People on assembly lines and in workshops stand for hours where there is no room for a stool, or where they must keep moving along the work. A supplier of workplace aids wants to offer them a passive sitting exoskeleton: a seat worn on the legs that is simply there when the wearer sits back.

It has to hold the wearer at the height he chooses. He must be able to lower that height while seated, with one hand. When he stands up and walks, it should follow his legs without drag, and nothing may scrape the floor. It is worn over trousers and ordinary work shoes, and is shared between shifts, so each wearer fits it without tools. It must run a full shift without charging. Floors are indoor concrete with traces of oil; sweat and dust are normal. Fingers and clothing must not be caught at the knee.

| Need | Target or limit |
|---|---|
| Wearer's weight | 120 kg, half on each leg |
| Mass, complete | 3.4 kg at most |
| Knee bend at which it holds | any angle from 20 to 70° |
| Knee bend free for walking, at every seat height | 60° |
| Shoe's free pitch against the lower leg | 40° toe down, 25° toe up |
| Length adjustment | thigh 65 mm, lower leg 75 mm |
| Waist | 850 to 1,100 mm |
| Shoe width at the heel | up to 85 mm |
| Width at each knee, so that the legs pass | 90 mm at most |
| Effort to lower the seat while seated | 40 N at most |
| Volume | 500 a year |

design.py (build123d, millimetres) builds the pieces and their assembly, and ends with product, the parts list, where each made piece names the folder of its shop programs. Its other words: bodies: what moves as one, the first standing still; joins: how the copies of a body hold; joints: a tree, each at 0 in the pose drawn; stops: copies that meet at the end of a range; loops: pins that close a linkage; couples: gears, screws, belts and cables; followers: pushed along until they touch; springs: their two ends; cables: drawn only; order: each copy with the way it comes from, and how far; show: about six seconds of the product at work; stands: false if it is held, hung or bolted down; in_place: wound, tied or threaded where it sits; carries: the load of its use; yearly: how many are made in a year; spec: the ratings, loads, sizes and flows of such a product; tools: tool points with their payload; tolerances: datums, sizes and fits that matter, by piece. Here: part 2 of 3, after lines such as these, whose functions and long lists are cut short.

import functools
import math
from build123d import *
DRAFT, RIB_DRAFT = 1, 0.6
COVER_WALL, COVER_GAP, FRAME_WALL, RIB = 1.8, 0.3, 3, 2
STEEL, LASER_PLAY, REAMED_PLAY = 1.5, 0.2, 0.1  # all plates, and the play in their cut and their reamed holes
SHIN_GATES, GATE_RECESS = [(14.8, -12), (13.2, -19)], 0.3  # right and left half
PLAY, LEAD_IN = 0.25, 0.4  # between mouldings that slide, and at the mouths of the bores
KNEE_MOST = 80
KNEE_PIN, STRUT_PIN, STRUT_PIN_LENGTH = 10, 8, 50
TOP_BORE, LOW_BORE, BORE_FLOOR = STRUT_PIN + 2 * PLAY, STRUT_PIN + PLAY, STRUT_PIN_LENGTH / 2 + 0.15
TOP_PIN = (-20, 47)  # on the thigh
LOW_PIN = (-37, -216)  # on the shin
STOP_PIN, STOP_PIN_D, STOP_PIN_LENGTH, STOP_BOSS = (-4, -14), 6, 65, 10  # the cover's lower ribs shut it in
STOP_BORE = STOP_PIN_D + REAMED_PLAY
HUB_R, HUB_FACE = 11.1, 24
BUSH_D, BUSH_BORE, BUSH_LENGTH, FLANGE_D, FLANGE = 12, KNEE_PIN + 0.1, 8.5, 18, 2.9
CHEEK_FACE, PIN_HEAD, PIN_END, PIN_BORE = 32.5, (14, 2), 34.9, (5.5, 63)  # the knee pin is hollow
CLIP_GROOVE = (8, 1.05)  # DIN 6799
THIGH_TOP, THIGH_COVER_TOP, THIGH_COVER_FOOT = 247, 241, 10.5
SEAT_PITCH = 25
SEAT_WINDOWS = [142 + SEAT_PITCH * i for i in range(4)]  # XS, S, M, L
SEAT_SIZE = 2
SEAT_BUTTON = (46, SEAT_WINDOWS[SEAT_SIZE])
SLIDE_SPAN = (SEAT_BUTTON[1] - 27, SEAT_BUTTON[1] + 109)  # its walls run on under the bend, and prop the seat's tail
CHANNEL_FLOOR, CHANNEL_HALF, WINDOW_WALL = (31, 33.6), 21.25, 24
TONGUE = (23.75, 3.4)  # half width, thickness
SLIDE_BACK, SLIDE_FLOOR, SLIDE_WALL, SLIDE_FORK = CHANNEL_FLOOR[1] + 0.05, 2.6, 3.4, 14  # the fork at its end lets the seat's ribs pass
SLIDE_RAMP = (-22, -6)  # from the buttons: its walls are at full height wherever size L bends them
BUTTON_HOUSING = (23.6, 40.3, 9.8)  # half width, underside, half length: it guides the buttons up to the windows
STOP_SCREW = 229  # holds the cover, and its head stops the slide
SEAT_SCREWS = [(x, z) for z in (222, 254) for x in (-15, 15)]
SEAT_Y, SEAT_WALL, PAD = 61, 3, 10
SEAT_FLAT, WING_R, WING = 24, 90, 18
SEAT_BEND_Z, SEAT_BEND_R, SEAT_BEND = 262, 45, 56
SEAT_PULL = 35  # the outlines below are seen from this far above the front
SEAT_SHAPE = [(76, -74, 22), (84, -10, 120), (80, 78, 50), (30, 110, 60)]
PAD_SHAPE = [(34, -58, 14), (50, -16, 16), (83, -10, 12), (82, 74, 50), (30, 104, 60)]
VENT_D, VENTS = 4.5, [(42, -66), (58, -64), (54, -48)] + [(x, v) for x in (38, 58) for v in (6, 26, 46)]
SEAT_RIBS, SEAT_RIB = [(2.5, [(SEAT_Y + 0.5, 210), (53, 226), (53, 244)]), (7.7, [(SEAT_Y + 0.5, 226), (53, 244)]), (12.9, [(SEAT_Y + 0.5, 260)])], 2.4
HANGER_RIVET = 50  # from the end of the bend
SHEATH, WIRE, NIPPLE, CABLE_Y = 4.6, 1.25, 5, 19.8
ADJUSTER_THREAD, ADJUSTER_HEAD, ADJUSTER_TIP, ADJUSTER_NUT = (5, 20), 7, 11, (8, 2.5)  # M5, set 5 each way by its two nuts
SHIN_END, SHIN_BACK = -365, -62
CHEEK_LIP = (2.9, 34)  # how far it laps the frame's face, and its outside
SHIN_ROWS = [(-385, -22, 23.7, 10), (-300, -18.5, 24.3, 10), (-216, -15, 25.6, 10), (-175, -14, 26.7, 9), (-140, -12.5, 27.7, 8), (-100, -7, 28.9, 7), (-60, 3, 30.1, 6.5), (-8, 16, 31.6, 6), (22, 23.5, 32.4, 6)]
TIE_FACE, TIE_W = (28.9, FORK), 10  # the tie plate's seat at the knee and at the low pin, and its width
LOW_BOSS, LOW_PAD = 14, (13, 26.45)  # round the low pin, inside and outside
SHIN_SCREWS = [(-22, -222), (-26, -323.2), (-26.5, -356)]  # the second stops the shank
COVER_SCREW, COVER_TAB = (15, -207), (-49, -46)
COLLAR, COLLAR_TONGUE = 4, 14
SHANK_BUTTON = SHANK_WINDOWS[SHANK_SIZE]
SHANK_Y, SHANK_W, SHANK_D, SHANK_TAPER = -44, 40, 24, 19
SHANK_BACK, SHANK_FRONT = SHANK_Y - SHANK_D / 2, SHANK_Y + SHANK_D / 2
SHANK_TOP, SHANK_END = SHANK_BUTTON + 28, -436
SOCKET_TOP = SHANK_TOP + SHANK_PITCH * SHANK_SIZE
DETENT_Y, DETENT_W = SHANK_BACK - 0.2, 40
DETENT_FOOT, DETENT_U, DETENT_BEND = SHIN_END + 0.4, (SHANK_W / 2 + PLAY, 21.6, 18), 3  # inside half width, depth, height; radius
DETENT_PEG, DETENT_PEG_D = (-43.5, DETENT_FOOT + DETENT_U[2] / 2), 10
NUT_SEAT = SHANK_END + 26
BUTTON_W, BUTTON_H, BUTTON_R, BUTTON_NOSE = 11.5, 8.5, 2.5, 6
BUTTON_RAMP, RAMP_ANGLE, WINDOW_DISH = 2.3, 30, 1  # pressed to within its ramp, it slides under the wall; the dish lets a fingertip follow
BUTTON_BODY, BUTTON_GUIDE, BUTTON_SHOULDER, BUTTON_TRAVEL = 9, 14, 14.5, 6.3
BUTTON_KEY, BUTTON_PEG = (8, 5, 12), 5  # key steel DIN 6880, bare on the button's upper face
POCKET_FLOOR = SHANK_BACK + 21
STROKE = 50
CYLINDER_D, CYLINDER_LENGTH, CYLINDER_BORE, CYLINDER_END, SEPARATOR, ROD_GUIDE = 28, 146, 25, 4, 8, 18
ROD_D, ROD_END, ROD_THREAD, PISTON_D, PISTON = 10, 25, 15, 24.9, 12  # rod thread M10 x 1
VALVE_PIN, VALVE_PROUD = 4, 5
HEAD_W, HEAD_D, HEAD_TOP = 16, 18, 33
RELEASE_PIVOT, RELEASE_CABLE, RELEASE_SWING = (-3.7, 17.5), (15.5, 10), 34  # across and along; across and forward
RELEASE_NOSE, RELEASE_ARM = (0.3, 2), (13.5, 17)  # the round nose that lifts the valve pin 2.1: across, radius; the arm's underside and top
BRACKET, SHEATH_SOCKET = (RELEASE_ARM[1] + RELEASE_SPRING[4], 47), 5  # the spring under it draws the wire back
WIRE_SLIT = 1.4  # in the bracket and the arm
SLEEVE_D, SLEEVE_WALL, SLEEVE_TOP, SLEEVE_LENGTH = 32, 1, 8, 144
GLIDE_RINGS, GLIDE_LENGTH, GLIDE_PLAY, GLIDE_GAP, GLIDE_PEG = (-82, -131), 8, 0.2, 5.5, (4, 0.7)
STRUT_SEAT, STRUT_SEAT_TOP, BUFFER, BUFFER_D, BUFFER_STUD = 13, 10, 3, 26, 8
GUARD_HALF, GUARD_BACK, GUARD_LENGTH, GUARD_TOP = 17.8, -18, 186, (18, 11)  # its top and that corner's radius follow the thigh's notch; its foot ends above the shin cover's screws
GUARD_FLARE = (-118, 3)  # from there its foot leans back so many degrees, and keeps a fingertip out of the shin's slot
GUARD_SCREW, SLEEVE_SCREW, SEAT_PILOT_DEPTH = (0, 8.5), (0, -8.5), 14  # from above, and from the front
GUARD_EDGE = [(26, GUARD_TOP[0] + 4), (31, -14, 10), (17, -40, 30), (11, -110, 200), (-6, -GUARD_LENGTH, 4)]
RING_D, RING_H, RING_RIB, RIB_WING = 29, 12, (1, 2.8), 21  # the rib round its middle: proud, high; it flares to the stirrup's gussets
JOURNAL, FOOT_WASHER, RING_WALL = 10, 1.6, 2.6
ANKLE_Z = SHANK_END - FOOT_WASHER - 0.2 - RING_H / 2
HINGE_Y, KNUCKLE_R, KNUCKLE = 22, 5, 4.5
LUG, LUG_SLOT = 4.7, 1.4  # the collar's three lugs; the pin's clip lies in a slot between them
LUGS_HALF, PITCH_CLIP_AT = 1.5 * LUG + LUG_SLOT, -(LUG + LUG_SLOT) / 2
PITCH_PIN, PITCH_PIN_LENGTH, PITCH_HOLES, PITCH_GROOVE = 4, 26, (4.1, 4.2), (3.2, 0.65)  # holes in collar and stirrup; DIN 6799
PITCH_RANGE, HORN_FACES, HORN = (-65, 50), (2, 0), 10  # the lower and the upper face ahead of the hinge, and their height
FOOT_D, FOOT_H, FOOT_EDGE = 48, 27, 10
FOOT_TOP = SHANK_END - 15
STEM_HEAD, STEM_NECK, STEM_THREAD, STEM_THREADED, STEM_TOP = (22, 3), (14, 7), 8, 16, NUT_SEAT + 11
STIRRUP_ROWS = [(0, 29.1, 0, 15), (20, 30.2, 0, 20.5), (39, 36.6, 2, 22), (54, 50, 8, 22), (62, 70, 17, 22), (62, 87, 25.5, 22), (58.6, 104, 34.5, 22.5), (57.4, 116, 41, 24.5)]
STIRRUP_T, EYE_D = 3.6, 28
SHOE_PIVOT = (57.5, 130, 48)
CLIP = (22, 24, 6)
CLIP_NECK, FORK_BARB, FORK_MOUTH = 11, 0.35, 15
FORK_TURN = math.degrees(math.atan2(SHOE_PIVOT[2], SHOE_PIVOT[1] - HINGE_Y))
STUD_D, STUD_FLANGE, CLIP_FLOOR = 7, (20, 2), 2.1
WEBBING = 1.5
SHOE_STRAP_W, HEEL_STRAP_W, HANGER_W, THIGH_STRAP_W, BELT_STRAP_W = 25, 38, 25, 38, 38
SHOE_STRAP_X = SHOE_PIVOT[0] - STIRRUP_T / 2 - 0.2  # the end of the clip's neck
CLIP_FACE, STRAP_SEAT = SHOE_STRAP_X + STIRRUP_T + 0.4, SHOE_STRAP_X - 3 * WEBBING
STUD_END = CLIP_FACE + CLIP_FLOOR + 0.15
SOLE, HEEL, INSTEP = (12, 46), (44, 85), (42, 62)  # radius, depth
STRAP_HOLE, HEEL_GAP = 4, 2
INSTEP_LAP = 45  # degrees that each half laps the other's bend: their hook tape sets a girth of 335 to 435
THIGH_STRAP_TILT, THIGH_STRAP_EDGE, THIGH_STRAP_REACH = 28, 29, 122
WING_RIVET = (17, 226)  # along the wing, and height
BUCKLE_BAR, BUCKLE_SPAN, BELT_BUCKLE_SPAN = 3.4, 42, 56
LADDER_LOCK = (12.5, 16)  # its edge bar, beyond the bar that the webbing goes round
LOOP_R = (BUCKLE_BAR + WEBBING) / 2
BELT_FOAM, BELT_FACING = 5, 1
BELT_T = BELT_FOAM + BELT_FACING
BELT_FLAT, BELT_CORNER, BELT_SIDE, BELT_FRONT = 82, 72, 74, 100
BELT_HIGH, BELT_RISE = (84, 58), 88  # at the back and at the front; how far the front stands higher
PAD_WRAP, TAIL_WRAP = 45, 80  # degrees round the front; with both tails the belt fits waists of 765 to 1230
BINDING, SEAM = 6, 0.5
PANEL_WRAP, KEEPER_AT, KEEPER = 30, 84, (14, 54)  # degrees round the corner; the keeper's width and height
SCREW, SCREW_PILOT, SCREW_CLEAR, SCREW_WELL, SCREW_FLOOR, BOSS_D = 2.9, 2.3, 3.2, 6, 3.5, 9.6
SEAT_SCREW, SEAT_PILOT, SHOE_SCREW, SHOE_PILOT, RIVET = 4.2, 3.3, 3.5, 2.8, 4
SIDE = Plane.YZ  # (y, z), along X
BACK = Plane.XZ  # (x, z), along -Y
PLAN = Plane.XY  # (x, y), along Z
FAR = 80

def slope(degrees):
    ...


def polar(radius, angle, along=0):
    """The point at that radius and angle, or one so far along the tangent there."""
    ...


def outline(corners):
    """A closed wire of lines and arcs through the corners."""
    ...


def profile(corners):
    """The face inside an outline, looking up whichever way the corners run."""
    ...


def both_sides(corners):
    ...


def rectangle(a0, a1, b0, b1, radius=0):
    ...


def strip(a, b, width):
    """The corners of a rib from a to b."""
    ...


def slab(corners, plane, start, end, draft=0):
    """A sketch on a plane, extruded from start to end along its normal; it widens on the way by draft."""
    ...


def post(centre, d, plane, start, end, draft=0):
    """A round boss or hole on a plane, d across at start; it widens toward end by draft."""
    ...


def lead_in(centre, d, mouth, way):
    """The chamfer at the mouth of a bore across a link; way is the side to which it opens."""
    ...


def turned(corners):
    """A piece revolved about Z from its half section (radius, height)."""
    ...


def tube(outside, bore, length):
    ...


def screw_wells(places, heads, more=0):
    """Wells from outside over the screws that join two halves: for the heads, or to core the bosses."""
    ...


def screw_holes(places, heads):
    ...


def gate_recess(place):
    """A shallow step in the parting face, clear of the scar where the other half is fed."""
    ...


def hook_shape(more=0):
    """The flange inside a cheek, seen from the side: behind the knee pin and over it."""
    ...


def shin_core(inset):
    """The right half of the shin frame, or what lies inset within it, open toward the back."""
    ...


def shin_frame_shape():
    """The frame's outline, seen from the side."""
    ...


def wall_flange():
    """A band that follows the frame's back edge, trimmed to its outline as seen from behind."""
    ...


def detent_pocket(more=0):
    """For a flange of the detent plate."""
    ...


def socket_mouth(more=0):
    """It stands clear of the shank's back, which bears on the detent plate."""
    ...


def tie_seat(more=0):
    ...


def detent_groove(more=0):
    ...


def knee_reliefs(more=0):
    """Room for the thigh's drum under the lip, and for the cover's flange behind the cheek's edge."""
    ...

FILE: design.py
@functools.cache
def shin_half():
    """What both halves of the shin frame share, drawn on the right."""
    front, lip = SHANK_FRONT + PLAY, (DETENT_Y - STEEL - 2.2, DETENT_Y - STEEL - 0.05)
    with BuildPart() as inside:
        # Socket: roof, front ledge and side rails
        add(slab(rectangle(lip[0] + 0.3, 0, SOCKET_TOP + 0.2, SOCKET_TOP + 2.6), SIDE, 0, 32, 0.5))
        add(slab(rectangle(front, front + 2.4, SHIN_END - 5, SOCKET_TOP + 1), SIDE, 13, 32, 0.5))
        add([slab(rectangle(y - 1.2, y + 1.2, SHIN_END - 5, SOCKET_TOP + 1), SIDE, SHANK_W / 2 + PLAY, 32) for y in (SHANK_BACK + 1.4, SHANK_FRONT - 1)])
        # Flange of the side wall, tab for the cover's screw, ribs behind the front wall, bosses
        add(wall_flange())
        add(slab(rectangle(COVER_TAB[0] + 0.05, COVER_TAB[1] - 0.05, COVER_SCREW[1] - 4, COVER_SCREW[1] + 4), SIDE, 10, 32, 0.5))
        add([slab(rectangle(y, 20, z - RIB / 2, z + RIB / 2), SIDE, 19.5, 34, RIB_DRAFT) for z, y in ((-70, -8), (-115, -16), (-160, -22))])
        add([post(place, BOSS_D, SIDE, 0, 32, RIB_DRAFT) for place in SHIN_SCREWS])
        add(post(LOW_PIN, LOW_BOSS, SIDE, TIE_FACE[1] - 0.5, 32, DRAFT))
        add(shin_core(FRAME_WALL / 2), mode=Mode.INTERSECT)
    with BuildPart() as collar:
        add(slab([(0, SHIN_BACK), (25.6, SHIN_BACK + 0.5, 5), (25.6, SHIN_ROWS[0][1] + 0.6, 11), (0, SHIN_ROWS[0][1] + 1.2)], PLAN, SHIN_END - 20, SHIN_END - 0.2))
        add(slab([(-1, SHIN_END), (30, SHIN_END), (30, SHIN_END - COLLAR + 0.3), (-1, SHIN_END - COLLAR)], BACK, 0, FAR), mode=Mode.INTERSECT)
        # Tongue at the back
        add(slab([(0, SHIN_END - 1), (17, SHIN_END - 1), (15, SHIN_END - COLLAR_TONGUE + 4, 8), (0, SHIN_END - COLLAR_TONGUE)], BACK, -SHANK_BACK, 3.5 - SHANK_BACK))
    with BuildPart() as frame:
        add(shin_core(0))
        add(shin_core(FRAME_WALL), mode=Mode.SUBTRACT)
        add([inside.part, slab(rectangle(-FAR, 5, STOP_PIN[1] - STOP_BOSS / 2 - 1, FAR), SIDE, 30, CHEEK_FACE), slab(hook_shape(CHEEK_LIP[0]), SIDE, 31, CHEEK_LIP[1])])
        add(slab(shin_frame_shape(), SIDE, 0, FAR), mode=Mode.INTERSECT)
        # Collar, the corner and lip that hold the detent plate, and flat faces over the pins
        lip_shape = [(12, lip[0] - 0.1), (22, lip[0]), (22.9, lip[0] + 1), (23.5, lip[1] - 0.4), (23.5, lip[1] + 3.4), (18.9, lip[1] + 3.3), (18.9, lip[1] + 1), (12, lip[1] + 1)]
        add([collar.part, slab(lip_shape, PLAN, SHIN_END - 1, SOCKET_TOP + 2), post((0, 0), 17, SIDE, 30, CHEEK_FACE), post(LOW_PIN, LOW_PAD[0], SIDE, 24, LOW_PAD[1])])
        # Seats of the shank and the plates, and the pins' holes
        add([socket_mouth(), detent_groove(), detent_pocket(), tie_seat(), *knee_reliefs()], mode=Mode.SUBTRACT)
        add([post(DETENT_PEG, DETENT_PEG_D, SIDE, DETENT_U[0] + 0.05, DETENT_U[0] + STEEL + 1), post(STOP_PIN, STOP_BOSS, SIDE, HUB_FACE + 0.6, 30, 0.5)])
        add([post(STOP_PIN, STOP_BORE, SIDE, 15, 40), lead_in(STOP_PIN, STOP_BORE, HUB_FACE + 0.6, -1)], mode=Mode.SUBTRACT)
        add([post((0, 0), KNEE_PIN + PLAY, SIDE, 15, 40), lead_in((0, 0), KNEE_PIN + PLAY, CHEEK_FACE, 1), lead_in((0, 0), KNEE_PIN + PLAY, TIE_FACE[0], -1)], mode=Mode.SUBTRACT)
        add([post(LOW_PIN, LOW_BORE, SIDE, 15, BORE_FLOOR), lead_in(LOW_PIN, LOW_BORE, TIE_FACE[1], -1)], mode=Mode.SUBTRACT)
    return frame.part


@functools.cache
def shin_moulding(heads):
    with BuildPart() as frame:
        add(shin_half())
        add([*screw_wells(SHIN_SCREWS, heads), *screw_holes(SHIN_SCREWS, heads), gate_recess(SHIN_GATES[1 if heads else 0])], mode=Mode.SUBTRACT)
    return frame.part


def cover_screw_holes():
    """Size, and from where to where along -Y: the way for the driver, and the hole in the tab."""
    return [(6.5, 10, 24), (SCREW_CLEAR, -COVER_TAB[1] - 1, 1 - COVER_TAB[0])]


def make_shin_frame_right():
    with BuildPart() as frame:
        add(shin_moulding(True))
        add([post(COVER_SCREW, d, BACK, start, end) for d, start, end in cover_screw_holes()], mode=Mode.SUBTRACT)
    return frame.part


def make_shin_frame_left():
    with BuildPart() as frame:
        add(shin_moulding(False))
        add([post(COVER_SCREW, d, BACK, start, end) for d, start, end in cover_screw_holes()], mode=Mode.SUBTRACT)
        mirror(about=SIDE, mode=Mode.REPLACE)
    return frame.part


def knee_pin_shape():
    """From the clip's end to the head."""
    r, (groove, wide), (head, high) = KNEE_PIN / 2 - 0.015, CLIP_GROOVE, PIN_HEAD
    clip = CHEEK_FACE + 0.1
    return [(r - 0.5, PIN_END), (r, PIN_END - 0.5), (r, clip + wide), (groove / 2, clip + wide), (groove / 2, clip), (r, clip), (r, -CHEEK_FACE), (head / 2, -CHEEK_FACE), (head / 2, -CHEEK_FACE - high)]


def make_knee_pin():
    shape, (bore, deep) = knee_pin_shape(), PIN_BORE
    r, floor = bore / 2, PIN_END - deep
    return turned([(0, floor - r * slope(20)), (r, floor), (r, PIN_END - 0.5), (r + 0.5 * slope(30), PIN_END), *shape, (0, shape[-1][1])])


def knee_bush_shape():
    """From the sleeve's end to the flange, which takes the tie plate's side thrust."""
    end = FLANGE - BUSH_LENGTH
    return [(BUSH_D / 2 - LEAD_IN, end), (BUSH_D / 2, end + LEAD_IN), (BUSH_D / 2, 0), (FLANGE_D / 2, 0), (FLANGE_D / 2, FLANGE)]


def make_knee_bush():
    shape, r = knee_bush_shape(), BUSH_BORE / 2
    return turned([(r, shape[0][1]), *shape, (r, FLANGE)])


# Strut


def strut_length(bend):
    return (top_pin_at(bend) - Vector(0, *LOW_PIN)).length


def top_pin_at(bend):
    """The top pin as the shin sees it."""
    return Vector(0, *TOP_PIN).rotate(Axis.X, bend)


def strut_lean(bend):
    way = top_pin_at(bend) - Vector(0, *LOW_PIN)
    return math.degrees(math.atan2(-way.Y, way.Z))


def make_strut_cylinder():
    """Drawn from its closed end down. The shut piston stands on oil alone, so it is rigid in compression; the gas lies round the rod, under a separator."""
    r, bore, rod = CYLINDER_D / 2, CYLINDER_BORE / 2, ROD_D / 2 + 0.03
    oil, gas = -CYLINDER_END - STROKE - PISTON, ROD_GUIDE - CYLINDER_LENGTH
    inside = [(rod, -CYLINDER_LENGTH), (rod, gas), (bore, gas), (bore, oil - SEPARATOR), (rod, oil - SEPARATOR), (rod, oil), (bore, oil), (bore, -CYLINDER_END), (0, -CYLINDER_END)]
    return turned([(0, 0), (r, 0, 2), (r, -CYLINDER_LENGTH, 2), *inside])


def make_strut_rod():
    top = strut_length(KNEE_MOST) - STRUT_SEAT - BUFFER - CYLINDER_END
    bore, r = VALVE_PIN / 2 + 0.03, ROD_D / 2
    inside = [(0, top), (0, ROD_END + 19), (bore + 0.5, ROD_END + 19), (bore + 0.5, ROD_END + 12), (bore, ROD_END + 12), (bore, ROD_END)]
    return turned([(r - 0.5, ROD_END), (r, ROD_END + 0.5), (r, top - PISTON), (PISTON_D / 2, top - PISTON), (PISTON_D / 2, top), *inside])


def make_valve_pin():
    r, tip = VALVE_PIN / 2, ROD_END - VALVE_PROUD
    return turned([(0, tip), (r, tip, 0.3), (r, ROD_END + 12), (r + 0.45, ROD_END + 12), (r + 0.45, ROD_END + 15.5), (0, ROD_END + 15.5)])


def wire_slit():
    """The wire is laid in from the front, with the spring slipped over its nipple."""
    reach, ahead = RELEASE_CABLE
    return slab(rectangle(reach - WIRE_SLIT / 2, reach + WIRE_SLIT / 2, ahead, FAR), PLAN, 0, FAR)


def make_release_head():
    with BuildPart() as head:
        add(slab([(-HEAD_D / 2, -HEAD_D / 2, 8.5), (HEAD_D / 2, -HEAD_D / 2, 8.5), (HEAD_D / 2, HEAD_TOP), (-HEAD_D / 2, HEAD_TOP)], SIDE, -HEAD_W / 2, HEAD_W / 2))
        # Bracket: out past the rod's nut, up, and over to the sheath's socket and the spigot for the spring
        add(slab([(6, HEAD_TOP - 3.5), (14, HEAD_TOP - 3.5), (14, BRACKET[0] + 3), (10.5, BRACKET[0] + 3), (10.5, HEAD_TOP), (6, HEAD_TOP)], BACK, -1, -5.5))
        add([slab(strip((12.2, 3.5), RELEASE_CABLE, 3), PLAN, BRACKET[0], BRACKET[0] + 3), post(RELEASE_CABLE, 8, PLAN, *BRACKET), post(RELEASE_CABLE, 5.8, PLAN, BRACKET[0] - 1.5, BRACKET[0])])
        add([post(RELEASE_CABLE, SHEATH + 0.2, PLAN, BRACKET[1] - SHEATH_SOCKET, BRACKET[1]), post(RELEASE_CABLE, 2.2, PLAN, HEAD_TOP, BRACKET[1]), wire_slit()], mode=Mode.SUBTRACT)
        # Eye, thread and the slot of the arm with its pin
        add([post((0, 0), STRUT_PIN + 0.1, SIDE, -FAR, FAR), post((0, 0), ROD_D, PLAN, ROD_END - 1, HEAD_TOP), post((0, 0), VALVE_PIN + 1, PLAN, 15, ROD_END)], mode=Mode.SUBTRACT)
        add(slab(rectangle(-2.1, 2.1, 13, ROD_END + 0.5), SIDE, -HEAD_W, HEAD_W), mode=Mode.SUBTRACT)
        add(post(RELEASE_PIVOT, 3, BACK, -3, 3))
    return head.part


def make_release_arm():
    """Its outer end is cranked forward, seats the spring, and is slit for the wire."""
    (x, z), (reach, ahead), (nose, r), (low, high) = RELEASE_PIVOT, RELEASE_CABLE, RELEASE_NOSE, RELEASE_ARM
    with BuildPart() as arm:
        add([slab([(x, z - 2), (3, low), (10, low), (10, high), (nose, high), (nose, z + 1), (x, z + 1)], BACK, -2, 2), post(RELEASE_PIVOT, 5.2, BACK, -2, 2), post((nose, ROD_END - VALVE_PROUD - r), 2 * r, BACK, -2, 2)])
        add([slab([(9, -2), (14, -2, 4), (reach + 2.5, ahead), (reach - 2.5, ahead), (11, 2), (9, 2)], PLAN, low, high), post(RELEASE_CABLE, 8, PLAN, low, high), post(RELEASE_CABLE, 5.8, PLAN, high, high + 1)])
        add([post(RELEASE_PIVOT, 3.1, BACK, -3, 3), post(RELEASE_CABLE, 1.8, PLAN, low, high + 1, 15), wire_slit()], mode=Mode.SUBTRACT)
    return arm.part


def make_adjuster():
    """Drawn from its tip; the sheath ends in its head."""
    (d, length), r, socket = ADJUSTER_THREAD, ADJUSTER_HEAD / 2, SHEATH / 2 + 0.1
    top = length + ADJUSTER_HEAD
    return turned([(1.1, 0), (d / 2 - 0.5, 0), (d / 2, 0.5), (d / 2, length), (r, length), (r, top), (socket, top), (socket, length + 2), (1.1, length + 2)])


def make_guide_sleeve():
    with BuildPart() as sleeve:
        with BuildSketch(PLAN.offset(SLEEVE_TOP)):
            Circle(SLEEVE_D / 2)
            Circle(SLEEVE_D / 2 - SLEEVE_WALL, mode=Mode.SUBTRACT)
        extrude(amount=-SLEEVE_LENGTH)
        add([post((0, 0), STRUT_PIN + 0.5, SIDE, -FAR, FAR), post(SLEEVE_SCREW, SCREW_CLEAR, BACK, 0, -FAR)], mode=Mode.SUBTRACT)
        add([post((0, z), GLIDE_PEG[0], BACK, -FAR, FAR) for z in GLIDE_RINGS], mode=Mode.SUBTRACT)
    return sleeve.part


def make_glide_ring():
    outer, bore, half, (peg, proud) = SLEEVE_D / 2 - SLEEVE_WALL, (CYLINDER_D + GLIDE_PLAY) / 2, GLIDE_LENGTH / 2, GLIDE_PEG
    lean = half * slope(0.5)
    with BuildPart() as ring:
        add(turned([(bore, 0), (bore + lean, half), (outer - lean, half), (outer, 0), (outer - lean, -half), (bore + lean, -half)]))
        add([post((0, 0), peg - 0.2, BACK, side * (outer - 0.5), side * (outer + proud)) for side in (1, -1)])
        # The gap lets it spring in, and vents the sleeve
        add(slab([(GLIDE_GAP / 2, 0), (GLIDE_GAP / 2 + 0.2, 2 * half), (-GLIDE_GAP / 2 - 0.2, 2 * half), (-GLIDE_GAP / 2, 0), (-GLIDE_GAP / 2 - 0.2, -2 * half), (GLIDE_GAP / 2 + 0.2, -2 * half)], SIDE, 0, FAR), mode=Mode.SUBTRACT)
    return ring.part


def strut_seat_shape():
    """From the buffer's stud to the top."""
    r, stud = SLEEVE_D / 2 - SLEEVE_WALL - 0.15, BUFFER_STUD / 2 + 0.15
    return [(stud - 0.4, -STRUT_SEAT - 2), (stud, -STRUT_SEAT - 1.6), (stud, -STRUT_SEAT), (r - 0.8, -STRUT_SEAT), (r, 0.8 - STRUT_SEAT), (r, STRUT_SEAT_TOP)]


def make_strut_seat():
    shape = strut_seat_shape()
    with BuildPart() as seat:
        add(turned([(0, shape[0][1]), *shape, (0, shape[-1][1])]))
        add([post((0, 0), STRUT_PIN + 0.1, SIDE, -FAR, FAR), post(GUARD_SCREW, SCREW_PILOT, PLAN, STRUT_SEAT_TOP, STRUT_SEAT_TOP - SEAT_PILOT_DEPTH)], mode=Mode.SUBTRACT)
        add(post(SLEEVE_SCREW, SCREW_PILOT, BACK, -SLEEVE_D / 2, SEAT_PILOT_DEPTH + 1 - SLEEVE_D / 2), mode=Mode.SUBTRACT)
    return seat.part


def make_buffer():
    return tube(BUFFER_D, BUFFER_STUD, BUFFER)


def guard_back(z):
    return GUARD_BACK - max(GUARD_FLARE[0] - z, 0) * slope(GUARD_FLARE[1])


def guard_skin(inset):
    """The guard's outside, or what lies inset within it, open toward the front."""
    (top, corner), foot, front = GUARD_TOP, -GUARD_LENGTH - 20, 42
    back = [(front, foot), (guard_back(foot) + inset, foot), (GUARD_BACK + inset, GUARD_FLARE[0], 300 + inset), (GUARD_BACK + inset, top - inset, corner - inset), (front, top - inset + (front - GUARD_BACK) * slope(RIB_DRAFT))]
    with BuildPart() as side:
        add(slab(back, SIDE, -2, GUARD_HALF - inset))
        fillet([e for e in side.edges().group_by(Axis.X)[-1] if e.center().Y < front - 1 and e.center().Z > foot + 1], 4 - inset)
    with BuildPart() as skin:
        add(side.part.rotate(Axis((GUARD_HALF, GUARD_BACK, 0), (0, 0, 1)), -RIB_DRAFT))
        split(bisect_by=SIDE)
        mirror(about=SIDE)
    return skin.part


def guard_shape():
    return [(-FAR, GUARD_EDGE[0][1]), *GUARD_EDGE, (-FAR, 0.8 - GUARD_LENGTH)]


def guard_moulding():
    with BuildPart() as guard:
        add(guard_skin(0))
        add(guard_skin(COVER_WALL), mode=Mode.SUBTRACT)
        # Ribs that bear on the strut's seat beside the screw
        add([slab(rectangle(x - 0.7, x + 0.7, STRUT_SEAT_TOP + 0.3, FAR), BACK, -GUARD_SCREW[1] - 4, -GUARD_BACK, 0.5) & guard_skin(COVER_WALL / 2) for x in (-3, 3)])
        add(slab(guard_shape(), SIDE, -FAR, FAR), mode=Mode.INTERSECT)
    return guard.part


def make_guard():
    with BuildPart() as guard:
        add(guard_moulding())
        add([post((0, 0), STRUT_PIN + 0.1, SIDE, -FAR, FAR), post(GUARD_SCREW, SCREW_CLEAR, PLAN, 0, FAR)], mode=Mode.SUBTRACT)
    return guard.part


# Shank, foot and stirrup


def shank_skin(inset):
    """The shank's outside, or what lies inset within it, open toward the front."""
    back, end = SHANK_BACK + inset, 1.25 * inset
    level = lambda z, draft: Pos(0, SHANK_FRONT - 4, z) * Rot(draft, 0, 0) * Pos(0, 4 - SHANK_FRONT, 0)
    section = lambda z, half, y, draft=0: level(z, draft) * outline(both_sides([(half - inset - (SHANK_D - inset) * slope(RIB_DRAFT), y, 5 - inset), (half - inset + 10 * slope(RIB_DRAFT), SHANK_FRONT + 10)]))
    sections = [section(SHANK_END + end, 12.5 + end / 2 - inset / 8, back + 1.5, -RIB_DRAFT), section(SHANK_END + SHANK_TAPER + inset / 4, SHANK_W / 2, back), section(SHANK_TOP - inset, SHANK_W / 2, back, RIB_DRAFT)]
    return Solid.make_loft(sections, ruled=True)


def shank_shape():
    """The shank's open front, seen from the side."""
    return [(-FAR, SHANK_TOP + 5), (SHANK_FRONT, SHANK_TOP + 5), (SHANK_FRONT, SHANK_END + SHANK_TAPER), (SHANK_FRONT - 2, SHANK_END - 5), (-FAR, SHANK_END - 5)]


def button_pocket(more=0):
    w, h = BUTTON_SHOULDER / 2 + 0.1 + more, BUTTON_H / 2 + 0.12 + more
    return slab(rectangle(-w, w, SHANK_BUTTON - h, SHANK_BUTTON + h, 1), BACK, -POCKET_FLOOR - more, 60, 0.5)


def button_peg():
    """Guides the spring, and stops the button."""
    return post((0, SHANK_BUTTON), BUTTON_PEG, BACK, -DETENT_Y - BUTTON_BODY - BUTTON_TRAVEL, -POCKET_FLOOR - 1, 0.5)


@functools.cache
def shank_moulding():
    rib = lambda x0, x1, z0, z1: slab(rectangle(x0, x1, z0, z1), BACK, -SHANK_FRONT - 1, 60, 0.5)
    with BuildPart() as inside:
        add([rib(x - 1, x + 1, NUT_SEAT - 2, SHANK_TOP) for x in (-8.8, 8.8)])
        add([rib(-25, 25, z - t / 2, z + t / 2) for z, t in ((NUT_SEAT - 1.8, 3.4), (NUT_SEAT + 15, RIB), (-370, RIB), (-343, RIB))])
        add(rib(-9, 9, SHANK_BUTTON - 6.8, SHANK_BUTTON + 6.8))
        # Ribs that carry the nut's pull to the end wall, and cheeks that keep the nut from turning
        add([rib(x - 1, x + 1, SHANK_END, NUT_SEAT - 1) for x in (-5.6, 5.6)])
        add([rib(side * 6.85, side * 8.5, NUT_SEAT - 1, NUT_SEAT + 5) for side in (1, -1)])
        add(shank_skin(FRAME_WALL / 2), mode=Mode.INTERSECT)
    with BuildPart() as shank:
        add(shank_skin(0))
        add(shank_skin(FRAME_WALL), mode=Mode.SUBTRACT)
        add(inside.part)
        add(slab(shank_shape(), SIDE, -FAR, FAR), mode=Mode.INTERSECT)
        # Lug that stops it pulling out, and the button's pocket with a peg for the spring
        add(slab(rectangle(-7, 7, SHANK_TOP - 3, SHANK_TOP - 0.2), BACK, -SHANK_FRONT - 3.5, 1 - SHANK_FRONT))
        add(button_pocket(), mode=Mode.SUBTRACT)
        add(button_peg())
        # Sunk panel for the label
        add(slab(rectangle(-10, 10, SHANK_END + SHANK_TAPER + 5, SHANK_END + SHANK_TAPER + 46, 2), BACK, -SHANK_BACK - 0.4, 60), mode=Mode.SUBTRACT)
    return shank.part


def make_shank():
    with BuildPart() as shank:
        add(shank_moulding())
        add(post((0, SHANK_Y), STEM_THREAD + 0.2, PLAN, SHANK_END - 1, NUT_SEAT + 2), mode=Mode.SUBTRACT)
    return shank.part


def button_skin():
    """Drawn from its shoulder, nose along Z, long side along X."""
    run = BUTTON_RAMP / slope(RAMP_ANGLE)
    section = lambda z, inset, radius: PLAN.offset(z) * outline(rectangle(inset - BUTTON_W / 2, BUTTON_W / 2 - inset, inset - BUTTON_H / 2, BUTTON_H / 2 - inset, radius))
    with BuildPart() as button:
        add(Solid.make_loft([section(0, 0, BUTTON_R), section(BUTTON_NOSE - BUTTON_RAMP, 0.05, BUTTON_R), section(BUTTON_NOSE, run - 0.1, 0.3)], ruled=True))
        with BuildSketch():
            RectangleRounded(BUTTON_SHOULDER, BUTTON_H, 1.2)
        extrude(amount=-BUTTON_GUIDE, taper=RIB_DRAFT)
        # Two legs run on beside the spring, so that it can't cock
        add(slab(rectangle(-4.3, 4.3, -BUTTON_H, BUTTON_H), PLAN, -BUTTON_BODY, -BUTTON_GUIDE - 1, DRAFT), mode=Mode.SUBTRACT)
    return button.part


def make_button_key():
    with BuildPart() as key:
        with BuildSketch():
            Rectangle(*BUTTON_KEY[:2])
        extrude(amount=BUTTON_KEY[2])
    return key.part


def button_key_place():
    return Pos(0, (BUTTON_H - BUTTON_KEY[1]) / 2 + 0.03, -BUTTON_BODY)


def make_button():
    """Moulded round a steel key, which takes the shear and bears on the detent plate's edge."""
    with BuildPart() as button:
        add(button_skin())
        add(button_key_place() * make_button_key(), mode=Mode.SUBTRACT)
    return button.part


def foot_skin():
    """Drawn from its top down."""
    return turned([(0, 0), (11, 0, 12), (FOOT_D / 2, -7, 11), (FOOT_D / 2, -FOOT_H, FOOT_EDGE), (0, -FOOT_H)])


def make_foot():
    with BuildPart() as foot:
        add(foot_skin())
        add(make_foot_stem(), mode=Mode.SUBTRACT)
    return foot.part

def foot_stem_shape():
    """From the thread's tip to the head, measured from the foot's top."""
    (head, high), (neck, deep), r, journal = STEM_HEAD, STEM_NECK, STEM_THREAD / 2, JOURNAL / 2 - 0.02
    top, washer, collar = STEM_TOP - FOOT_TOP, SHANK_END - FOOT_WASHER - FOOT_TOP, ANKLE_Z - RING_H / 2 - 0.05 - FOOT_TOP
    return [(r - 0.9, top), (r, top - 0.9), (r, washer), (journal - 0.3, washer), (journal, washer - 0.3), (journal, collar), (neck / 2, collar), (neck / 2, -deep), (head / 2, -deep), (head / 2, -deep - high)]


def make_foot_stem():  # its head is knurled
    shape = foot_stem_shape()
    return turned([(0, shape[0][1]), *shape, (0, shape[-1][1])])


def knuckles(plans, side_view):
    """Lugs of the ankle's hinge: their plans, drafted both ways, within one outline seen from the side."""
    with BuildPart() as lugs:
        with BuildSketch():
            add([profile(plan) for plan in plans])
        extrude(amount=RING_H, both=True, taper=DRAFT)
        add(slab(side_view, SIDE, -FAR, FAR), mode=Mode.INTERSECT)
    return lugs.part


def horn_face(upper, turn=0):
    """The face with which the stirrup's lower or upper horns meet the collar, from its foot to its tip, with the stirrup turned so far."""
    ends = [polar(HORN_FACES[upper] + z * slope(DRAFT), turn, z if upper else -z) for z in (0, KNUCKLE_R, HORN)]
    return [(HINGE_Y + y, z) for y, z in ends]


def ring_pocket(more=0):
    """It cores the collar from below."""
    r = RING_D / 2 - RING_WALL + more
    return slab([(-r, -r, r - 0.5), (r, -r, r - 0.5), (r, r + 1, 2), (-r, r + 1, 2)], PLAN, RING_H / 2 - RING_WALL + more, -RING_H, RIB_DRAFT)


def swivel_collar_moulding():
    r, (proud, high), nose, clear = RING_D / 2, RING_RIB, HINGE_Y - KNUCKLE_R - 0.3, HINGE_Y - PITCH_PIN / 2 - 0.6
    lower, upper = (horn_face(end, turn) for end, turn in enumerate(PITCH_RANGE))
    with BuildPart() as pockets:
        add(ring_pocket())
        add(post((0, 0), JOURNAL + 2 * RING_WALL, PLAN, -RING_H / 2 - 0.5, RING_H, DRAFT), mode=Mode.SUBTRACT)
        add([slab(strip((0, 0), polar(RING_D, angle), RIB), PLAN, -RING_H / 2 - 0.5, RING_H, RIB_DRAFT) for angle in (50, 90, 130, 210, 330)], mode=Mode.SUBTRACT)
    with BuildPart() as collar:
        with BuildSketch():
            Circle(r)
            Rectangle(RING_D, nose, align=(Align.CENTER, Align.MIN))
        extrude(amount=RING_H / 2, both=True, taper=DRAFT)
        # Shoulders for the horns, and the lugs between them
        add(slab([(-FAR, lower[2][1]), lower[2], lower[0], upper[0], upper[2], (-FAR, upper[2][1])], SIDE, -FAR, FAR), mode=Mode.INTERSECT)
        add(knuckles([rectangle(x - LUG / 2, x + LUG / 2, r - 1, FAR) for x in (-LUG - LUG_SLOT, 0, LUG + LUG_SLOT)], rectangle(0, HINGE_Y + KNUCKLE_R, -KNUCKLE_R, KNUCKLE_R, KNUCKLE_R - 0.1)))
        # Rib round the ring; its wings end short of the pin's way in
        wing = [(r - 0.05, nose - 2), (r - 0.05, clear), (RIB_WING, clear, 0.8), (r + proud, 11, 16), (r + proud, -r - proud, r + proud - 0.1)]
        add(slab(both_sides(wing), PLAN, -high / 2, high / 2))
        add([post((0, 0), JOURNAL + 0.2, PLAN, -RING_H, RING_H), pockets.part], mode=Mode.SUBTRACT)
    return collar.part


def make_swivel_collar():
    with BuildPart() as collar:
        add(swivel_collar_moulding())
        add(post((HINGE_Y, 0), PITCH_HOLES[0], SIDE, -FAR, FAR), mode=Mode.SUBTRACT)
    return collar.part


def make_pitch_pin():
    """Drawn from its middle; the groove lies in a slot between the collar's lugs."""
    r, end, (groove, wide), at = PITCH_PIN / 2, PITCH_PIN_LENGTH / 2, PITCH_GROOVE, PITCH_CLIP_AT
    return turned([(0, end), (r - LEAD_IN, end), (r, end - LEAD_IN), (r, at + wide / 2), (groove / 2, at + wide / 2), (groove / 2, at - wide / 2), (r, at - wide / 2), (r, -end), (0, -end)])


def stirrup_rise():
    """The band's middle line seen from the side, which is also the parting: forward, rise."""
    return [(y, z) for _, y, z, _ in STIRRUP_ROWS[1:]] + [SHOE_PIVOT[1:]]


def lens(t, high, radius=0):
    """A band's section, with draft both ways from its middle."""
    edge = t / 2 - high / 2 * slope(1.5)
    return [(t / 2, 0), (edge, high / 2, radius), (-edge, high / 2, radius), (-t / 2, 0), (-edge, -high / 2, radius), (edge, -high / 2, radius)]


@functools.cache
def stirrup_moulding():
    """Drawn about the collar's axis."""
    x, y, z = SHOE_PIVOT
    arm = [*STIRRUP_ROWS, (x, y, z - 0.6, EYE_D - 1), (x, y + EYE_D / 2 + 1, z + 1, EYE_D - 1)]
    rows = [(-r[0], *r[1:]) for r in arm[:0:-1]] + arm
    path = Edge.make_spline([Vector(*r[:2]) for r in rows], [(0, -1, 0), (0, 1, 0)])
    ways = [path.tangent_at(path.param_at_point((*r[:2], 0))) for r in rows]
    with BuildPart() as stirrup:
        add(Solid.make_loft([Plane(r[:3], x_dir=(-way.Y, way.X, 0), z_dir=way) * outline(lens(STIRRUP_T, r[3], 1.1)) for r, way in zip(rows, ways)]))
        # Round ends
        add(slab(rectangle(y + 2, y + EYE_D, 0, FAR), SIDE, -FAR, FAR) - post((y - 1.5, z), EYE_D + 2, SIDE, -FAR - 1, FAR + 1), mode=Mode.SUBTRACT)
        # Two knuckles with their horns, and gussets that end short of the pin's way in
        back, band, inner, clear = HINGE_Y - KNUCKLE_R, STIRRUP_ROWS[0][1] + 0.5, LUGS_HALF + PLAY, HINGE_Y + PITCH_PIN / 2 + 0.6
        lower, upper = horn_face(0), horn_face(1)
        horns = [*lower[1:], (lower[2][0] + 2.5, -HORN, 1), (band, 2 - HORN), (band, HORN - 2), (upper[2][0] + 3, HORN, 1), *upper[:0:-1]]
        add(knuckles([rectangle(side * inner, side * (inner + KNUCKLE), back - 1, band + 1) for side in (1, -1)], [(back, KNUCKLE_R, KNUCKLE_R - 0.1), (back, -KNUCKLE_R, KNUCKLE_R - 0.1), *horns]))
        gusset = [(inner + 2, clear), (RIB_WING + 3.5, clear, 1), (RIB_WING + 12, band + 3.3), (inner + 2, band)]
        add([slab([(side * x, *rest) for x, *rest in gusset], PLAN, -RING_RIB[1] / 2, RING_RIB[1] / 2) for side in (1, -1)])
        add([fork_slot(side) for side in (1, -1)], mode=Mode.SUBTRACT)
    return stirrup.part


def fork_slot(side):
    """The eye for a clip's neck, and the way in past two barbs."""
    (x, y, z), r, throat = SHOE_PIVOT, CLIP_NECK / 2 + 0.05, CLIP_NECK / 2 - FORK_BARB
    fork = Plane(Pos(0, y, z) * Rot(FORK_TURN, 0, 0) * SIDE.location)
    way_in = both_sides([(throat, 0), (throat, -3), (FORK_MOUTH / 2, -EYE_D / 2), (FORK_MOUTH / 2, -EYE_D)])
    span = side * (x - STIRRUP_T), side * (x + 8 * STIRRUP_T)
    return post((0, 0), 2 * r - 0.03, fork, *span, 0.5) + slab(way_in, fork, *span, 0.5)


def make_stirrup():
    with BuildPart() as stirrup:
        add(stirrup_moulding())
        add(post((HINGE_Y, 0), PITCH_HOLES[1], SIDE, -RIB_WING, RIB_WING), mode=Mode.SUBTRACT)
    return stirrup.part


def make_shoe_clip():
    """Drawn from the face that lies on the stirrup; its neck points down, and the shoe stud turns in it."""
    w, h, t = CLIP
    with BuildPart() as clip:
        with BuildSketch():
            RectangleRounded(w, h, 6)
        extrude(amount=t, taper=3)
        fillet(clip.edges().group_by(Axis.Z)[-1], 1.5)
        with BuildSketch():
            RectangleRounded(w - 5, h - 5, 3.5)
        extrude(amount=t - 2.4, taper=3, mode=Mode.SUBTRACT)
        add([post((0, 0), CLIP_NECK - 0.06, PLAN, SHOE_STRAP_X - CLIP_FACE, 0.5, 0.5), post((0, 0), CLIP_NECK + 2, PLAN, 0, t - 2, DRAFT)])
        # Bore, and the well for the screw's head
        add([post((0, 0), STUD_D + PLAY, PLAN, -FAR, FAR), post((0, 0), 9.6, PLAN, CLIP_FLOOR, t, DRAFT)], mode=Mode.SUBTRACT)
    return clip.part


def make_shoe_stud():
    """Drawn from the face that lies on the straps; its smooth flange is all that meets the shoe."""
    (flange, thick), r, length = STUD_FLANGE, STUD_D / 2, STUD_END - STRAP_SEAT
    with BuildPart() as stud:
        add(turned([(0, -thick), (flange / 2 - 2, -thick, 3), (flange / 2, -0.8), (flange / 2, 0), (r, 0), (r - 0.1, length - 0.3), (r - 0.4, length), (0, length)]))
        add(post((0, 0), SHOE_PILOT - 0.1, PLAN, 0.5, length, 0.5), mode=Mode.SUBTRACT)
    return stud.part


# Seat


def wing_place(above=0):
    """Where the right wing's arc ends, above its underside: X runs out along the wing, Y up from it."""
    return Pos(SEAT_FLAT, SEAT_Y + WING_R) * Rot(0, 0, WING) * Pos(0, above - WING_R)


def tail_place(along, above=0):
    """A place on the seat's tail, from the end of the bend: Y up from the underside, Z toward the tip."""
    return Pos(0, SEAT_Y - SEAT_BEND_R, SEAT_BEND_Z) * Rot(SEAT_BEND, 0, 0) * Pos(0, SEAT_BEND_R + above, along)


def seat_plane():
    """Square to the mould's pull, seen from behind."""
    return Plane(Pos(0, SEAT_Y, SEAT_BEND_Z) * Rot(90 + SEAT_PULL, 0, 0))


def seat_layer(low, high, start=150, reach=90):
    """The layer from low to high above the seat's underside, untrimmed."""
    def side(above):
        tip = (wing_place(above) * Pos(reach, 0)).position
        return both_sides([(SEAT_FLAT + (WING_R - above) * slope(WING / 2), SEAT_Y + above, WING_R - above), (tip.X, tip.Y)])
    under, over = side(low), side(high)
    section = PLAN.offset(SEAT_BEND_Z) * profile(under[2:] + under[:2] + (over[2:] + over[:2])[::-1])
    pivot = Axis((0, SEAT_Y - SEAT_BEND_R, SEAT_BEND_Z), (1, 0, 0))
    with BuildPart() as layer:
        extrude(section, amount=SEAT_BEND_Z - start, dir=(0, 0, -1))
        revolve(section, pivot, SEAT_BEND)
        extrude(section.rotate(pivot, SEAT_BEND), amount=SEAT_BEND_Z - start + 20, dir=Vector(0, 0, 1).rotate(Axis.X, SEAT_BEND))
    return layer.part


def seat_ribs(x, foot):
    """A pair of ribs; they sweep round the thigh's top at the shortest setting, and end at the hanger."""
    tip, clear = tail_place(HANGER_RIVET - HANGER_W / 2 - 1.5, 0.5).position, THIGH_TOP + SEAT_PITCH * SEAT_SIZE
    with BuildPart() as ribs:
        add([slab(rectangle(side * x - SEAT_RIB / 2, side * x + SEAT_RIB / 2, -60, 120), seat_plane(), 32, -20, 0.5) for side in (1, -1)])
        add(seat_layer(-12, 1), mode=Mode.INTERSECT)
        add(slab([*foot, (44, 268), (36.5, clear - 4.5, 30), (20, clear + 8.5), (tip.Y, tip.Z), (tip.Y, 360), (FAR, 360)], SIDE, -FAR, FAR), mode=Mode.INTERSECT)
    return ribs.part


@functools.cache
def seat_shell_moulding():
    with BuildPart() as shell:
        add(seat_layer(0, SEAT_WALL))
        add(slab(both_sides(SEAT_SHAPE), seat_plane(), -FAR, FAR), mode=Mode.INTERSECT)
        add([seat_ribs(*rib) for rib in SEAT_RIBS])
        add([post((side * x, v), VENT_D, seat_plane(), -FAR, FAR) for x, v in VENTS for side in (1, -1)], mode=Mode.SUBTRACT)
    return shell.part


def seat_screw_planes():
    """On the shell's top, looking up."""
    return [Plane((x, SEAT_Y + SEAT_WALL, z), z_dir=(0, 1, 0)) for x, z in SEAT_SCREWS]


def seat_rivet_planes():
    """For the hanger, and for the right and the left thigh strap: on the shell, looking away from the strap."""
    (x, y, z), turn = (wing_place() * Pos(WING_RIVET[0], 0, WING_RIVET[1])).position, math.radians(WING)
    wings = [Plane((side * x, y, z), x_dir=(side * math.cos(turn), math.sin(turn), 0), z_dir=(side * math.sin(turn), -math.cos(turn), 0)) for side in (1, -1)]
    return [Plane(tail_place(HANGER_RIVET, SEAT_WALL) * Rot(-90, 0, 0)), *wings]


def seat_holes():
    return [(place, SEAT_SCREW + 0.3) for place in seat_screw_planes()] + [(place, RIVET + 0.1) for place in seat_rivet_planes()]


def make_seat_shell():
    with BuildPart() as shell:
        add(seat_shell_moulding())
        add([post((0, 0), d, place, 1, -SEAT_WALL - 1) for place, d in seat_holes()], mode=Mode.SUBTRACT)
    return shell.part


def make_seat_pad():
    with BuildPart() as pad:
        add(seat_layer(SEAT_WALL, SEAT_WALL + PAD))
        add(slab(both_sides(PAD_SHAPE), seat_plane(), -FAR, FAR), mode=Mode.INTERSECT)
        fillet(pad_rim(pad.part), 5)
        # Dimples over the heads of the screws and the rivet
        add([post((0, 0), 8.5, place, 3.8, -1, 38) for place in seat_screw_planes() + seat_rivet_planes()[:1]], mode=Mode.SUBTRACT)
    return pad.part


def pad_rim(pad):
    """The edges between the pad's top and its flanks."""
    pull = seat_plane().z_dir
    top = {e for face in pad.faces() if face.normal_at().dot(pull) < -0.3 for e in face.edges()}
    return [e for face in pad.faces() if abs(face.normal_at().dot(pull)) < 0.01 for e in face.edges() if e in top]


def slide_cores(more=0):
    """The buttons' tunnel with the steps that stop them, from the right and from the left, and the pockets behind it and under the bosses."""
    (y, z), h, w = SEAT_BUTTON, BUTTON_H / 2 + 0.1 + more, BUTTON_SHOULDER / 2 + 0.05 + more
    stop = WINDOW_WALL - BUTTON_GUIDE - BUTTON_TRAVEL - more
    tunnel = [slab(rectangle(y - h, y + h, z - w, z + w, 1), SIDE, side * stop, side * 70, 0.5) + slab(rectangle(y - h + 0.2, y + h - 0.2, z - w + 1.5, z + w - 1.5, 1), SIDE, 0, side * (stop + 1), 0.5) for side in (1, -1)]
    return [*tunnel, slab(rectangle(-17.5 - more, 17.5 + more, z - 7 - more, z + 7 + more, 1), BACK, -39 - more, -30, DRAFT), *[post(place, 4, BACK, 14 - SEAT_Y, -30, 0.5) for place in SEAT_SCREWS]]


def slide_slot():
    """Its end meets the stop screw at the longest setting."""
    end = STOP_SCREW - SEAT_PITCH * (len(SEAT_WINDOWS) - 1 - SEAT_SIZE) - 2.75
    return slab(rectangle(-3.2, 3.2, end, SLIDE_SPAN[1] + 5, 1.5), BACK, -SLIDE_BACK - SLIDE_FLOOR - 0.4, -30, DRAFT)


def make_seat_slide():
    (z0, z1), (y, z), half = SLIDE_SPAN, SEAT_BUTTON, CHANNEL_HALF - PLAY
    floor, inner = SLIDE_BACK + SLIDE_FLOOR, half - SLIDE_WALL
    with BuildPart() as slide:
        add(slab(both_sides([(TONGUE[0], z0, 2), (TONGUE[0], z1 - 8), (half, z1, 2)]), BACK, -SLIDE_BACK - TONGUE[1], -SLIDE_BACK, 0.5))
        add(slab(rectangle(0.25 - half, half - 0.25, z0 + 0.4, z1 - 0.4, 2), BACK, -SEAT_Y, -floor, 0.5))
        add(slab(rectangle(-inner, inner, z0 + 3, z1 - 3, 1), BACK, -floor, -SEAT_Y - 1, 0.5), mode=Mode.SUBTRACT)
        # Housing of the buttons, bosses and a cross rib
        wide, under, long = BUTTON_HOUSING
        add(slab(rectangle(-inner - 1, inner + 1, z - long, z + long), BACK, -under - 1, 1 - floor, 0.5))
        add(slab(rectangle(-wide, wide, z - long + 0.1, z + long - 0.1), BACK, -y - 7, -under, 0.5))
        add([post(place, 8.4, BACK, -SEAT_Y, 1 - floor, 0.5) for place in SEAT_SCREWS])
        add(slab(rectangle(-inner - 1, inner + 1, 239, 241), BACK, -52, 1 - floor, 0.5))
        add([post(place, SEAT_PILOT - 0.15, BACK, 12 - SEAT_Y, -SEAT_Y - 1, 0.5) for place in SEAT_SCREWS], mode=Mode.SUBTRACT)
        # The walls ramp up from the channel and follow the seat; the end is forked for its ribs
        low, high = (z + along for along in SLIDE_RAMP)
        add(slab([(54, z0 - 1), (54, low, 10), (SEAT_Y + 1, high), (FAR, high), (FAR, z0 - 1)], SIDE, -FAR, FAR), mode=Mode.SUBTRACT)
        add(seat_layer(0, 20, SEAT_BEND_Z - 1), mode=Mode.SUBTRACT)
        add(slab(rectangle(0.4 - inner, inner - 0.4, z1 - SLIDE_FORK, z1 + 8, 3), BACK, 1 - SLIDE_BACK, -FAR, DRAFT), mode=Mode.SUBTRACT)
        add([slide_slot(), *slide_cores()], mode=Mode.SUBTRACT)
    return slide.part


# Straps and belt: each starts along X, with Y across it, and a positive bend turns it toward Z


def step_length(step):
    if len(step) == 1:
        return step[0]
    angle, radius, skew = (*step, 0)[:3]
    return radius * math.radians(abs(angle)) / math.cos(math.radians(skew))


def step_on(step, share=1):
    """Where a strap's middle line stands after that share of a step."""
    if len(step) == 1:
        return Pos(step[0] * share, 0, 0)
    angle, radius, skew = (*step, 0)[:3]
    drift, radius = -step_length(step) * share * math.sin(math.radians(skew)), math.copysign(radius, angle)
    return Rot(0, 0, skew) * Pos(0, drift, radius) * Rot(0, -angle * share, 0) * Pos(0, 0, -radius) * Rot(0, 0, -skew)


def strap_end(steps):
    return functools.reduce(lambda place, step: place * step_on(step), steps, Pos())


def strap(steps, width, thick=WEBBING, whole=False, eye=None, hole=STRAP_HOLE):
    """A strap through its steps. width is a number, or gives both edges at each step and share of it; whole mirrors it about its start, or gives the steps of its other end; eye names the end that is rounded about a hole."""
    edges = width if callable(width) else lambda k, share: (-width / 2, width / 2)
    skews = [0, *(sum(step[2:]) for step in steps), 0]

    def section(place, k, share, skew):
        low, high = (v / math.cos(math.radians(skew)) for v in edges(k, share))
        return place * Rot(0, 0, skew) * (SIDE * outline(rectangle(low, high, -thick / 2, thick / 2)))

    place, parts = Pos(), []
    for k, step in enumerate(steps):
        flat, skew = len(step) == 1, skews[k + 1]
        if flat and not callable(width):
            parts.append(Solid.make_loft([section(place, k, 0, skews[k]), section(place * step_on(step), k, 1, skews[k + 2])], ruled=True))
        elif skew or callable(width):
            parts.append(Solid.make_loft([section(place * step_on(step, i / 8), k, i / 8, skew) for i in range(9)]))
        else:
            axis = Axis((0, 0, math.copysign(step[1], step[0])), (0, -math.copysign(1, step[0]), 0)).located(place)
            parts.append(Solid.revolve(Face(section(place, k, 0, 0)), abs(step[0]), axis))
        place *= step_on(step)
    with BuildPart() as piece:
        add(parts)
        if eye:
            tip = Plane(place if eye == "end" else Rot(0, 0, 180))
            with BuildSketch(tip):
                Circle(width / 2)
                split(bisect_by=Plane.YZ)
            extrude(amount=thick / 2, both=True)
            add(post((0, 0), hole, tip, -thick, thick), mode=Mode.SUBTRACT)
        if whole is True:
            mirror(about=SIDE)
        elif whole:
            add(strap(whole, width, thick).mirror(SIDE))
    return piece.part


def loop_steps(tail=12):
    """Round a buckle's bar and back onto the strap's outside, where the tail is sewn down or held by the ladder lock."""
    radius, angle, ease = LOOP_R, 20, 6
    drop = 2 * radius - WEBBING - 0.1 - 2 * ease * (1 - math.cos(math.radians(angle)))
    return [(-180, radius), (3,), (-angle, ease), (drop / math.sin(math.radians(angle)),), (angle, ease), (tail,)]


def shoe_strap_steps(size, layer):
    radius, depth = size
    return [(SHOE_STRAP_X - WEBBING * (layer + 0.5) - radius,), (90, radius), (depth - radius,)]


def make_sole_strap():
    return strap(shoe_strap_steps(SOLE, 0), SHOE_STRAP_W, whole=True, eye="end", hole=STUD_D)


def heel_strap_steps():
    (flat,), *rest = shoe_strap_steps(HEEL, 1)
    return [(flat - HEEL_GAP / 2,), *rest]


def make_heel_strap():
    """One of the two that meet behind the heel."""
    return strap(heel_strap_steps(), HEEL_STRAP_W, eye="end", hole=STUD_D)


def instep_steps(outer):
    """The outer or the inner of the two halves that close over the instep: from the middle to its eye, and to its free end."""
    radius, depth = INSTEP
    steps = shoe_strap_steps((radius, depth if outer else depth - WEBBING), 2)
    return steps, [steps[0], (INSTEP_LAP, radius + (WEBBING if outer else -WEBBING)), (1,)]


def instep_half(outer):
    steps, lap = instep_steps(outer)
    return strap(steps, SHOE_STRAP_W, whole=lap, eye="end", hole=STUD_D)


def make_instep_strap():
    return instep_half(False)


def make_instep_tab():
    """Its hook tape draws the harness tight."""
    return instep_half(True)


def heel_tab_steps():
    return [shoe_strap_steps(HEEL, 1)[0], (22, HEEL[0] + WEBBING), (2,)]


def make_heel_tab():
    """Hook tape that closes the two heel straps round the shoe."""
    return strap(heel_tab_steps(), SHOE_STRAP_W, whole=True)


def thigh_strap_steps(side):
    """From its rivet out along the wing, and up beside the thigh."""
    return [((THIGH_STRAP_EDGE - WING_RIVET[0]) / math.cos(math.radians(THIGH_STRAP_TILT)),), (90 - WING, 10, -side * THIGH_STRAP_TILT), (THIGH_STRAP_REACH,)]


def thigh_strap_place(side):
    return seat_rivet_planes()[side].location * Pos(0, 0, -SEAT_WALL - WEBBING / 2) * Rot(180, 0, 0) * Rot(0, 0, side * THIGH_STRAP_TILT)


def make_thigh_strap_right():
    return strap(thigh_strap_steps(1), THIGH_STRAP_W, eye="start")


def make_thigh_strap_left():
    return strap(thigh_strap_steps(-1), THIGH_STRAP_W, eye="start")


def closure_steps():
    """Over the thigh's front, and down onto the ends of both elastic straps."""
    half = (thigh_strap_place(1) * strap_end(thigh_strap_steps(1))).position.X + WEBBING
    return [(half - 72,), (90, 72), (28,)]


def closure_place():
    end = (thigh_strap_place(1) * strap_end(thigh_strap_steps(1))).position
    return Pos(0, end.Y, end.Z) * Rot(90 - THIGH_STRAP_TILT, 0, 0) * Pos(0, 0, -closure_steps()[1][1] - 2)


def make_thigh_closure():
    return strap(closure_steps(), THIGH_STRAP_W, whole=True)


def belt_steps(out=0, wrap=PAD_WRAP):
    """From the middle of the back round to the pad's end, that far outside the belt's middle."""
    return [(BELT_FLAT,), (PANEL_WRAP, BELT_CORNER + out), (90 - PANEL_WRAP, BELT_CORNER + out), (BELT_SIDE,), (wrap, BELT_FRONT + out), (2,)]


def belt_edges(band=lambda half: (-half, half), runs=None):
    """The belt rises and narrows toward the front. band gives a layer's edges from the belt's half height, and runs how far round each step leads."""
    runs, to_front = runs or [step_length(step) for step in belt_steps()], sum(map(step_length, belt_steps(wrap=90)[:-1]))

    def edges(k, share):
        way = (1 - math.cos(math.pi * min((sum(runs[:k]) + runs[k] * share) / to_front, 1))) / 2
        return [v - BELT_RISE * way for v in band((BELT_HIGH[0] + (BELT_HIGH[1] - BELT_HIGH[0]) * way) / 2)]

    return edges


def facing_edges():
    return belt_edges(lambda half: (BINDING + SEAM - half, half - BINDING - SEAM))


def binding_edges(side):
    return belt_edges(lambda half: sorted((side * half, side * (half - BINDING))))


def make_belt_pad():
    return strap(belt_steps(-BELT_FACING / 2), belt_edges(), BELT_FOAM, whole=True)


def make_belt_facing():
    return strap(belt_steps(BELT_FOAM / 2), facing_edges(), BELT_FACING, whole=True)


def make_upper_binding():
    # Both bindings go on round the pad's edge
    return strap(belt_steps(BELT_FOAM / 2), binding_edges(-1), BELT_FACING, whole=True)


def make_lower_binding():
    return strap(belt_steps(BELT_FOAM / 2), binding_edges(1), BELT_FACING, whole=True)


def belt_strap_steps():
    """On past the pad to the buckle; the tail comes back along the outside."""
    out, front = (BELT_T + WEBBING) / 2, BELT_FLAT + BELT_CORNER - BELT_FRONT - BELT_BUCKLE_SPAN / 2
    back = front + strap_end(loop_steps(0)).position.X
    return [*belt_steps(out, 90)[:-1], (front,), *loop_steps(back), (-TAIL_WRAP, BELT_FRONT + out + WEBBING + 0.1), (2,)]


def belt_strap_edges():
    forth, back = [step_length(step) for step in belt_steps(wrap=90)[:-1]], [-step_length((TAIL_WRAP, BELT_FRONT)), -2]
    return belt_edges(lambda half: (-BELT_STRAP_W / 2, BELT_STRAP_W / 2), forth + [0] * (1 + len(loop_steps())) + back)


def make_belt_strap():
    return strap(belt_strap_steps(), belt_strap_edges(), whole=True)


def belt_panel_steps():
    return belt_steps(BELT_T / 2 + 1.5 * WEBBING)[:2]


def make_belt_panel():
    return strap(belt_panel_steps(), facing_edges(), whole=True)


def keeper_steps():
    radius = BELT_CORNER + BELT_T / 2 + 1.5 * WEBBING
    return [(1,), (math.degrees((KEEPER[0] / 2 - 1) / radius), radius)]


def make_belt_keeper():
    return strap(keeper_steps(), KEEPER[1], whole=True)


def keeper_place(side):
    drop = sum(belt_edges()(2, (KEEPER_AT - PANEL_WRAP) / (90 - PANEL_WRAP))) / 2
    return belt_place() * Pos(side * BELT_FLAT, drop, BELT_CORNER) * Rot(0, -side * KEEPER_AT, 0) * Pos(0, 0, -keeper_steps()[1][1])


def buckle(width, span, locks):
    """A side-release buckle, closed, along X between its two bars, with a ladder lock at the ends that locks names."""
    w, slot = width / 2 + 4, width / 2 + 0.1
    ends = [side * (span / 2 + (LADDER_LOCK[1] if side in locks else BUCKLE_BAR / 2)) for side in (-1, 1)]
    with BuildPart() as piece:
        with BuildSketch():
            add(profile(rectangle(*ends, -w, w, 3)))
        extrude(amount=4.5, both=True)
        fillet(piece.edges().group_by(Axis.Z)[0] + piece.edges().group_by(Axis.Z)[-1], 1.5)
        # Slots for the webbing, the hollow for the prongs, and the bars
        add([slab(rectangle(side * (span / 2 - 6), side * FAR, -slot, slot), PLAN, -5, 5) for side in (1, -1)], mode=Mode.SUBTRACT)
        add(slab(rectangle(-FAR, FAR, 6 - w, w - 6), PLAN, -2.7, 2.7), mode=Mode.SUBTRACT)
        add([post((side * span / 2, 0), BUCKLE_BAR, BACK, 2 - w, w - 2) for side in (1, -1)])
        # The pull of the strap presses its tail against the edge bar
        add([slab(rectangle(side * (span / 2 + LADDER_LOCK[0]), side * (span / 2 + LADDER_LOCK[1] - 0.5), 2 - w, w - 2), PLAN, -3.5, 0.2) for side in locks])
        # The prongs show in their windows, and the two halves meet in a seam
        for side in (1, -1):
            add([slab(rectangle(-4, 10, side * (w - 5), side * (w + 5), 3), PLAN, z, z + 2.5) for z in (-5, 2.5)], mode=Mode.SUBTRACT)
            add(slab(rectangle(-9.4, -8.6, -FAR, FAR), PLAN, side * 3.7, side * 5), mode=Mode.SUBTRACT)
    return piece.part
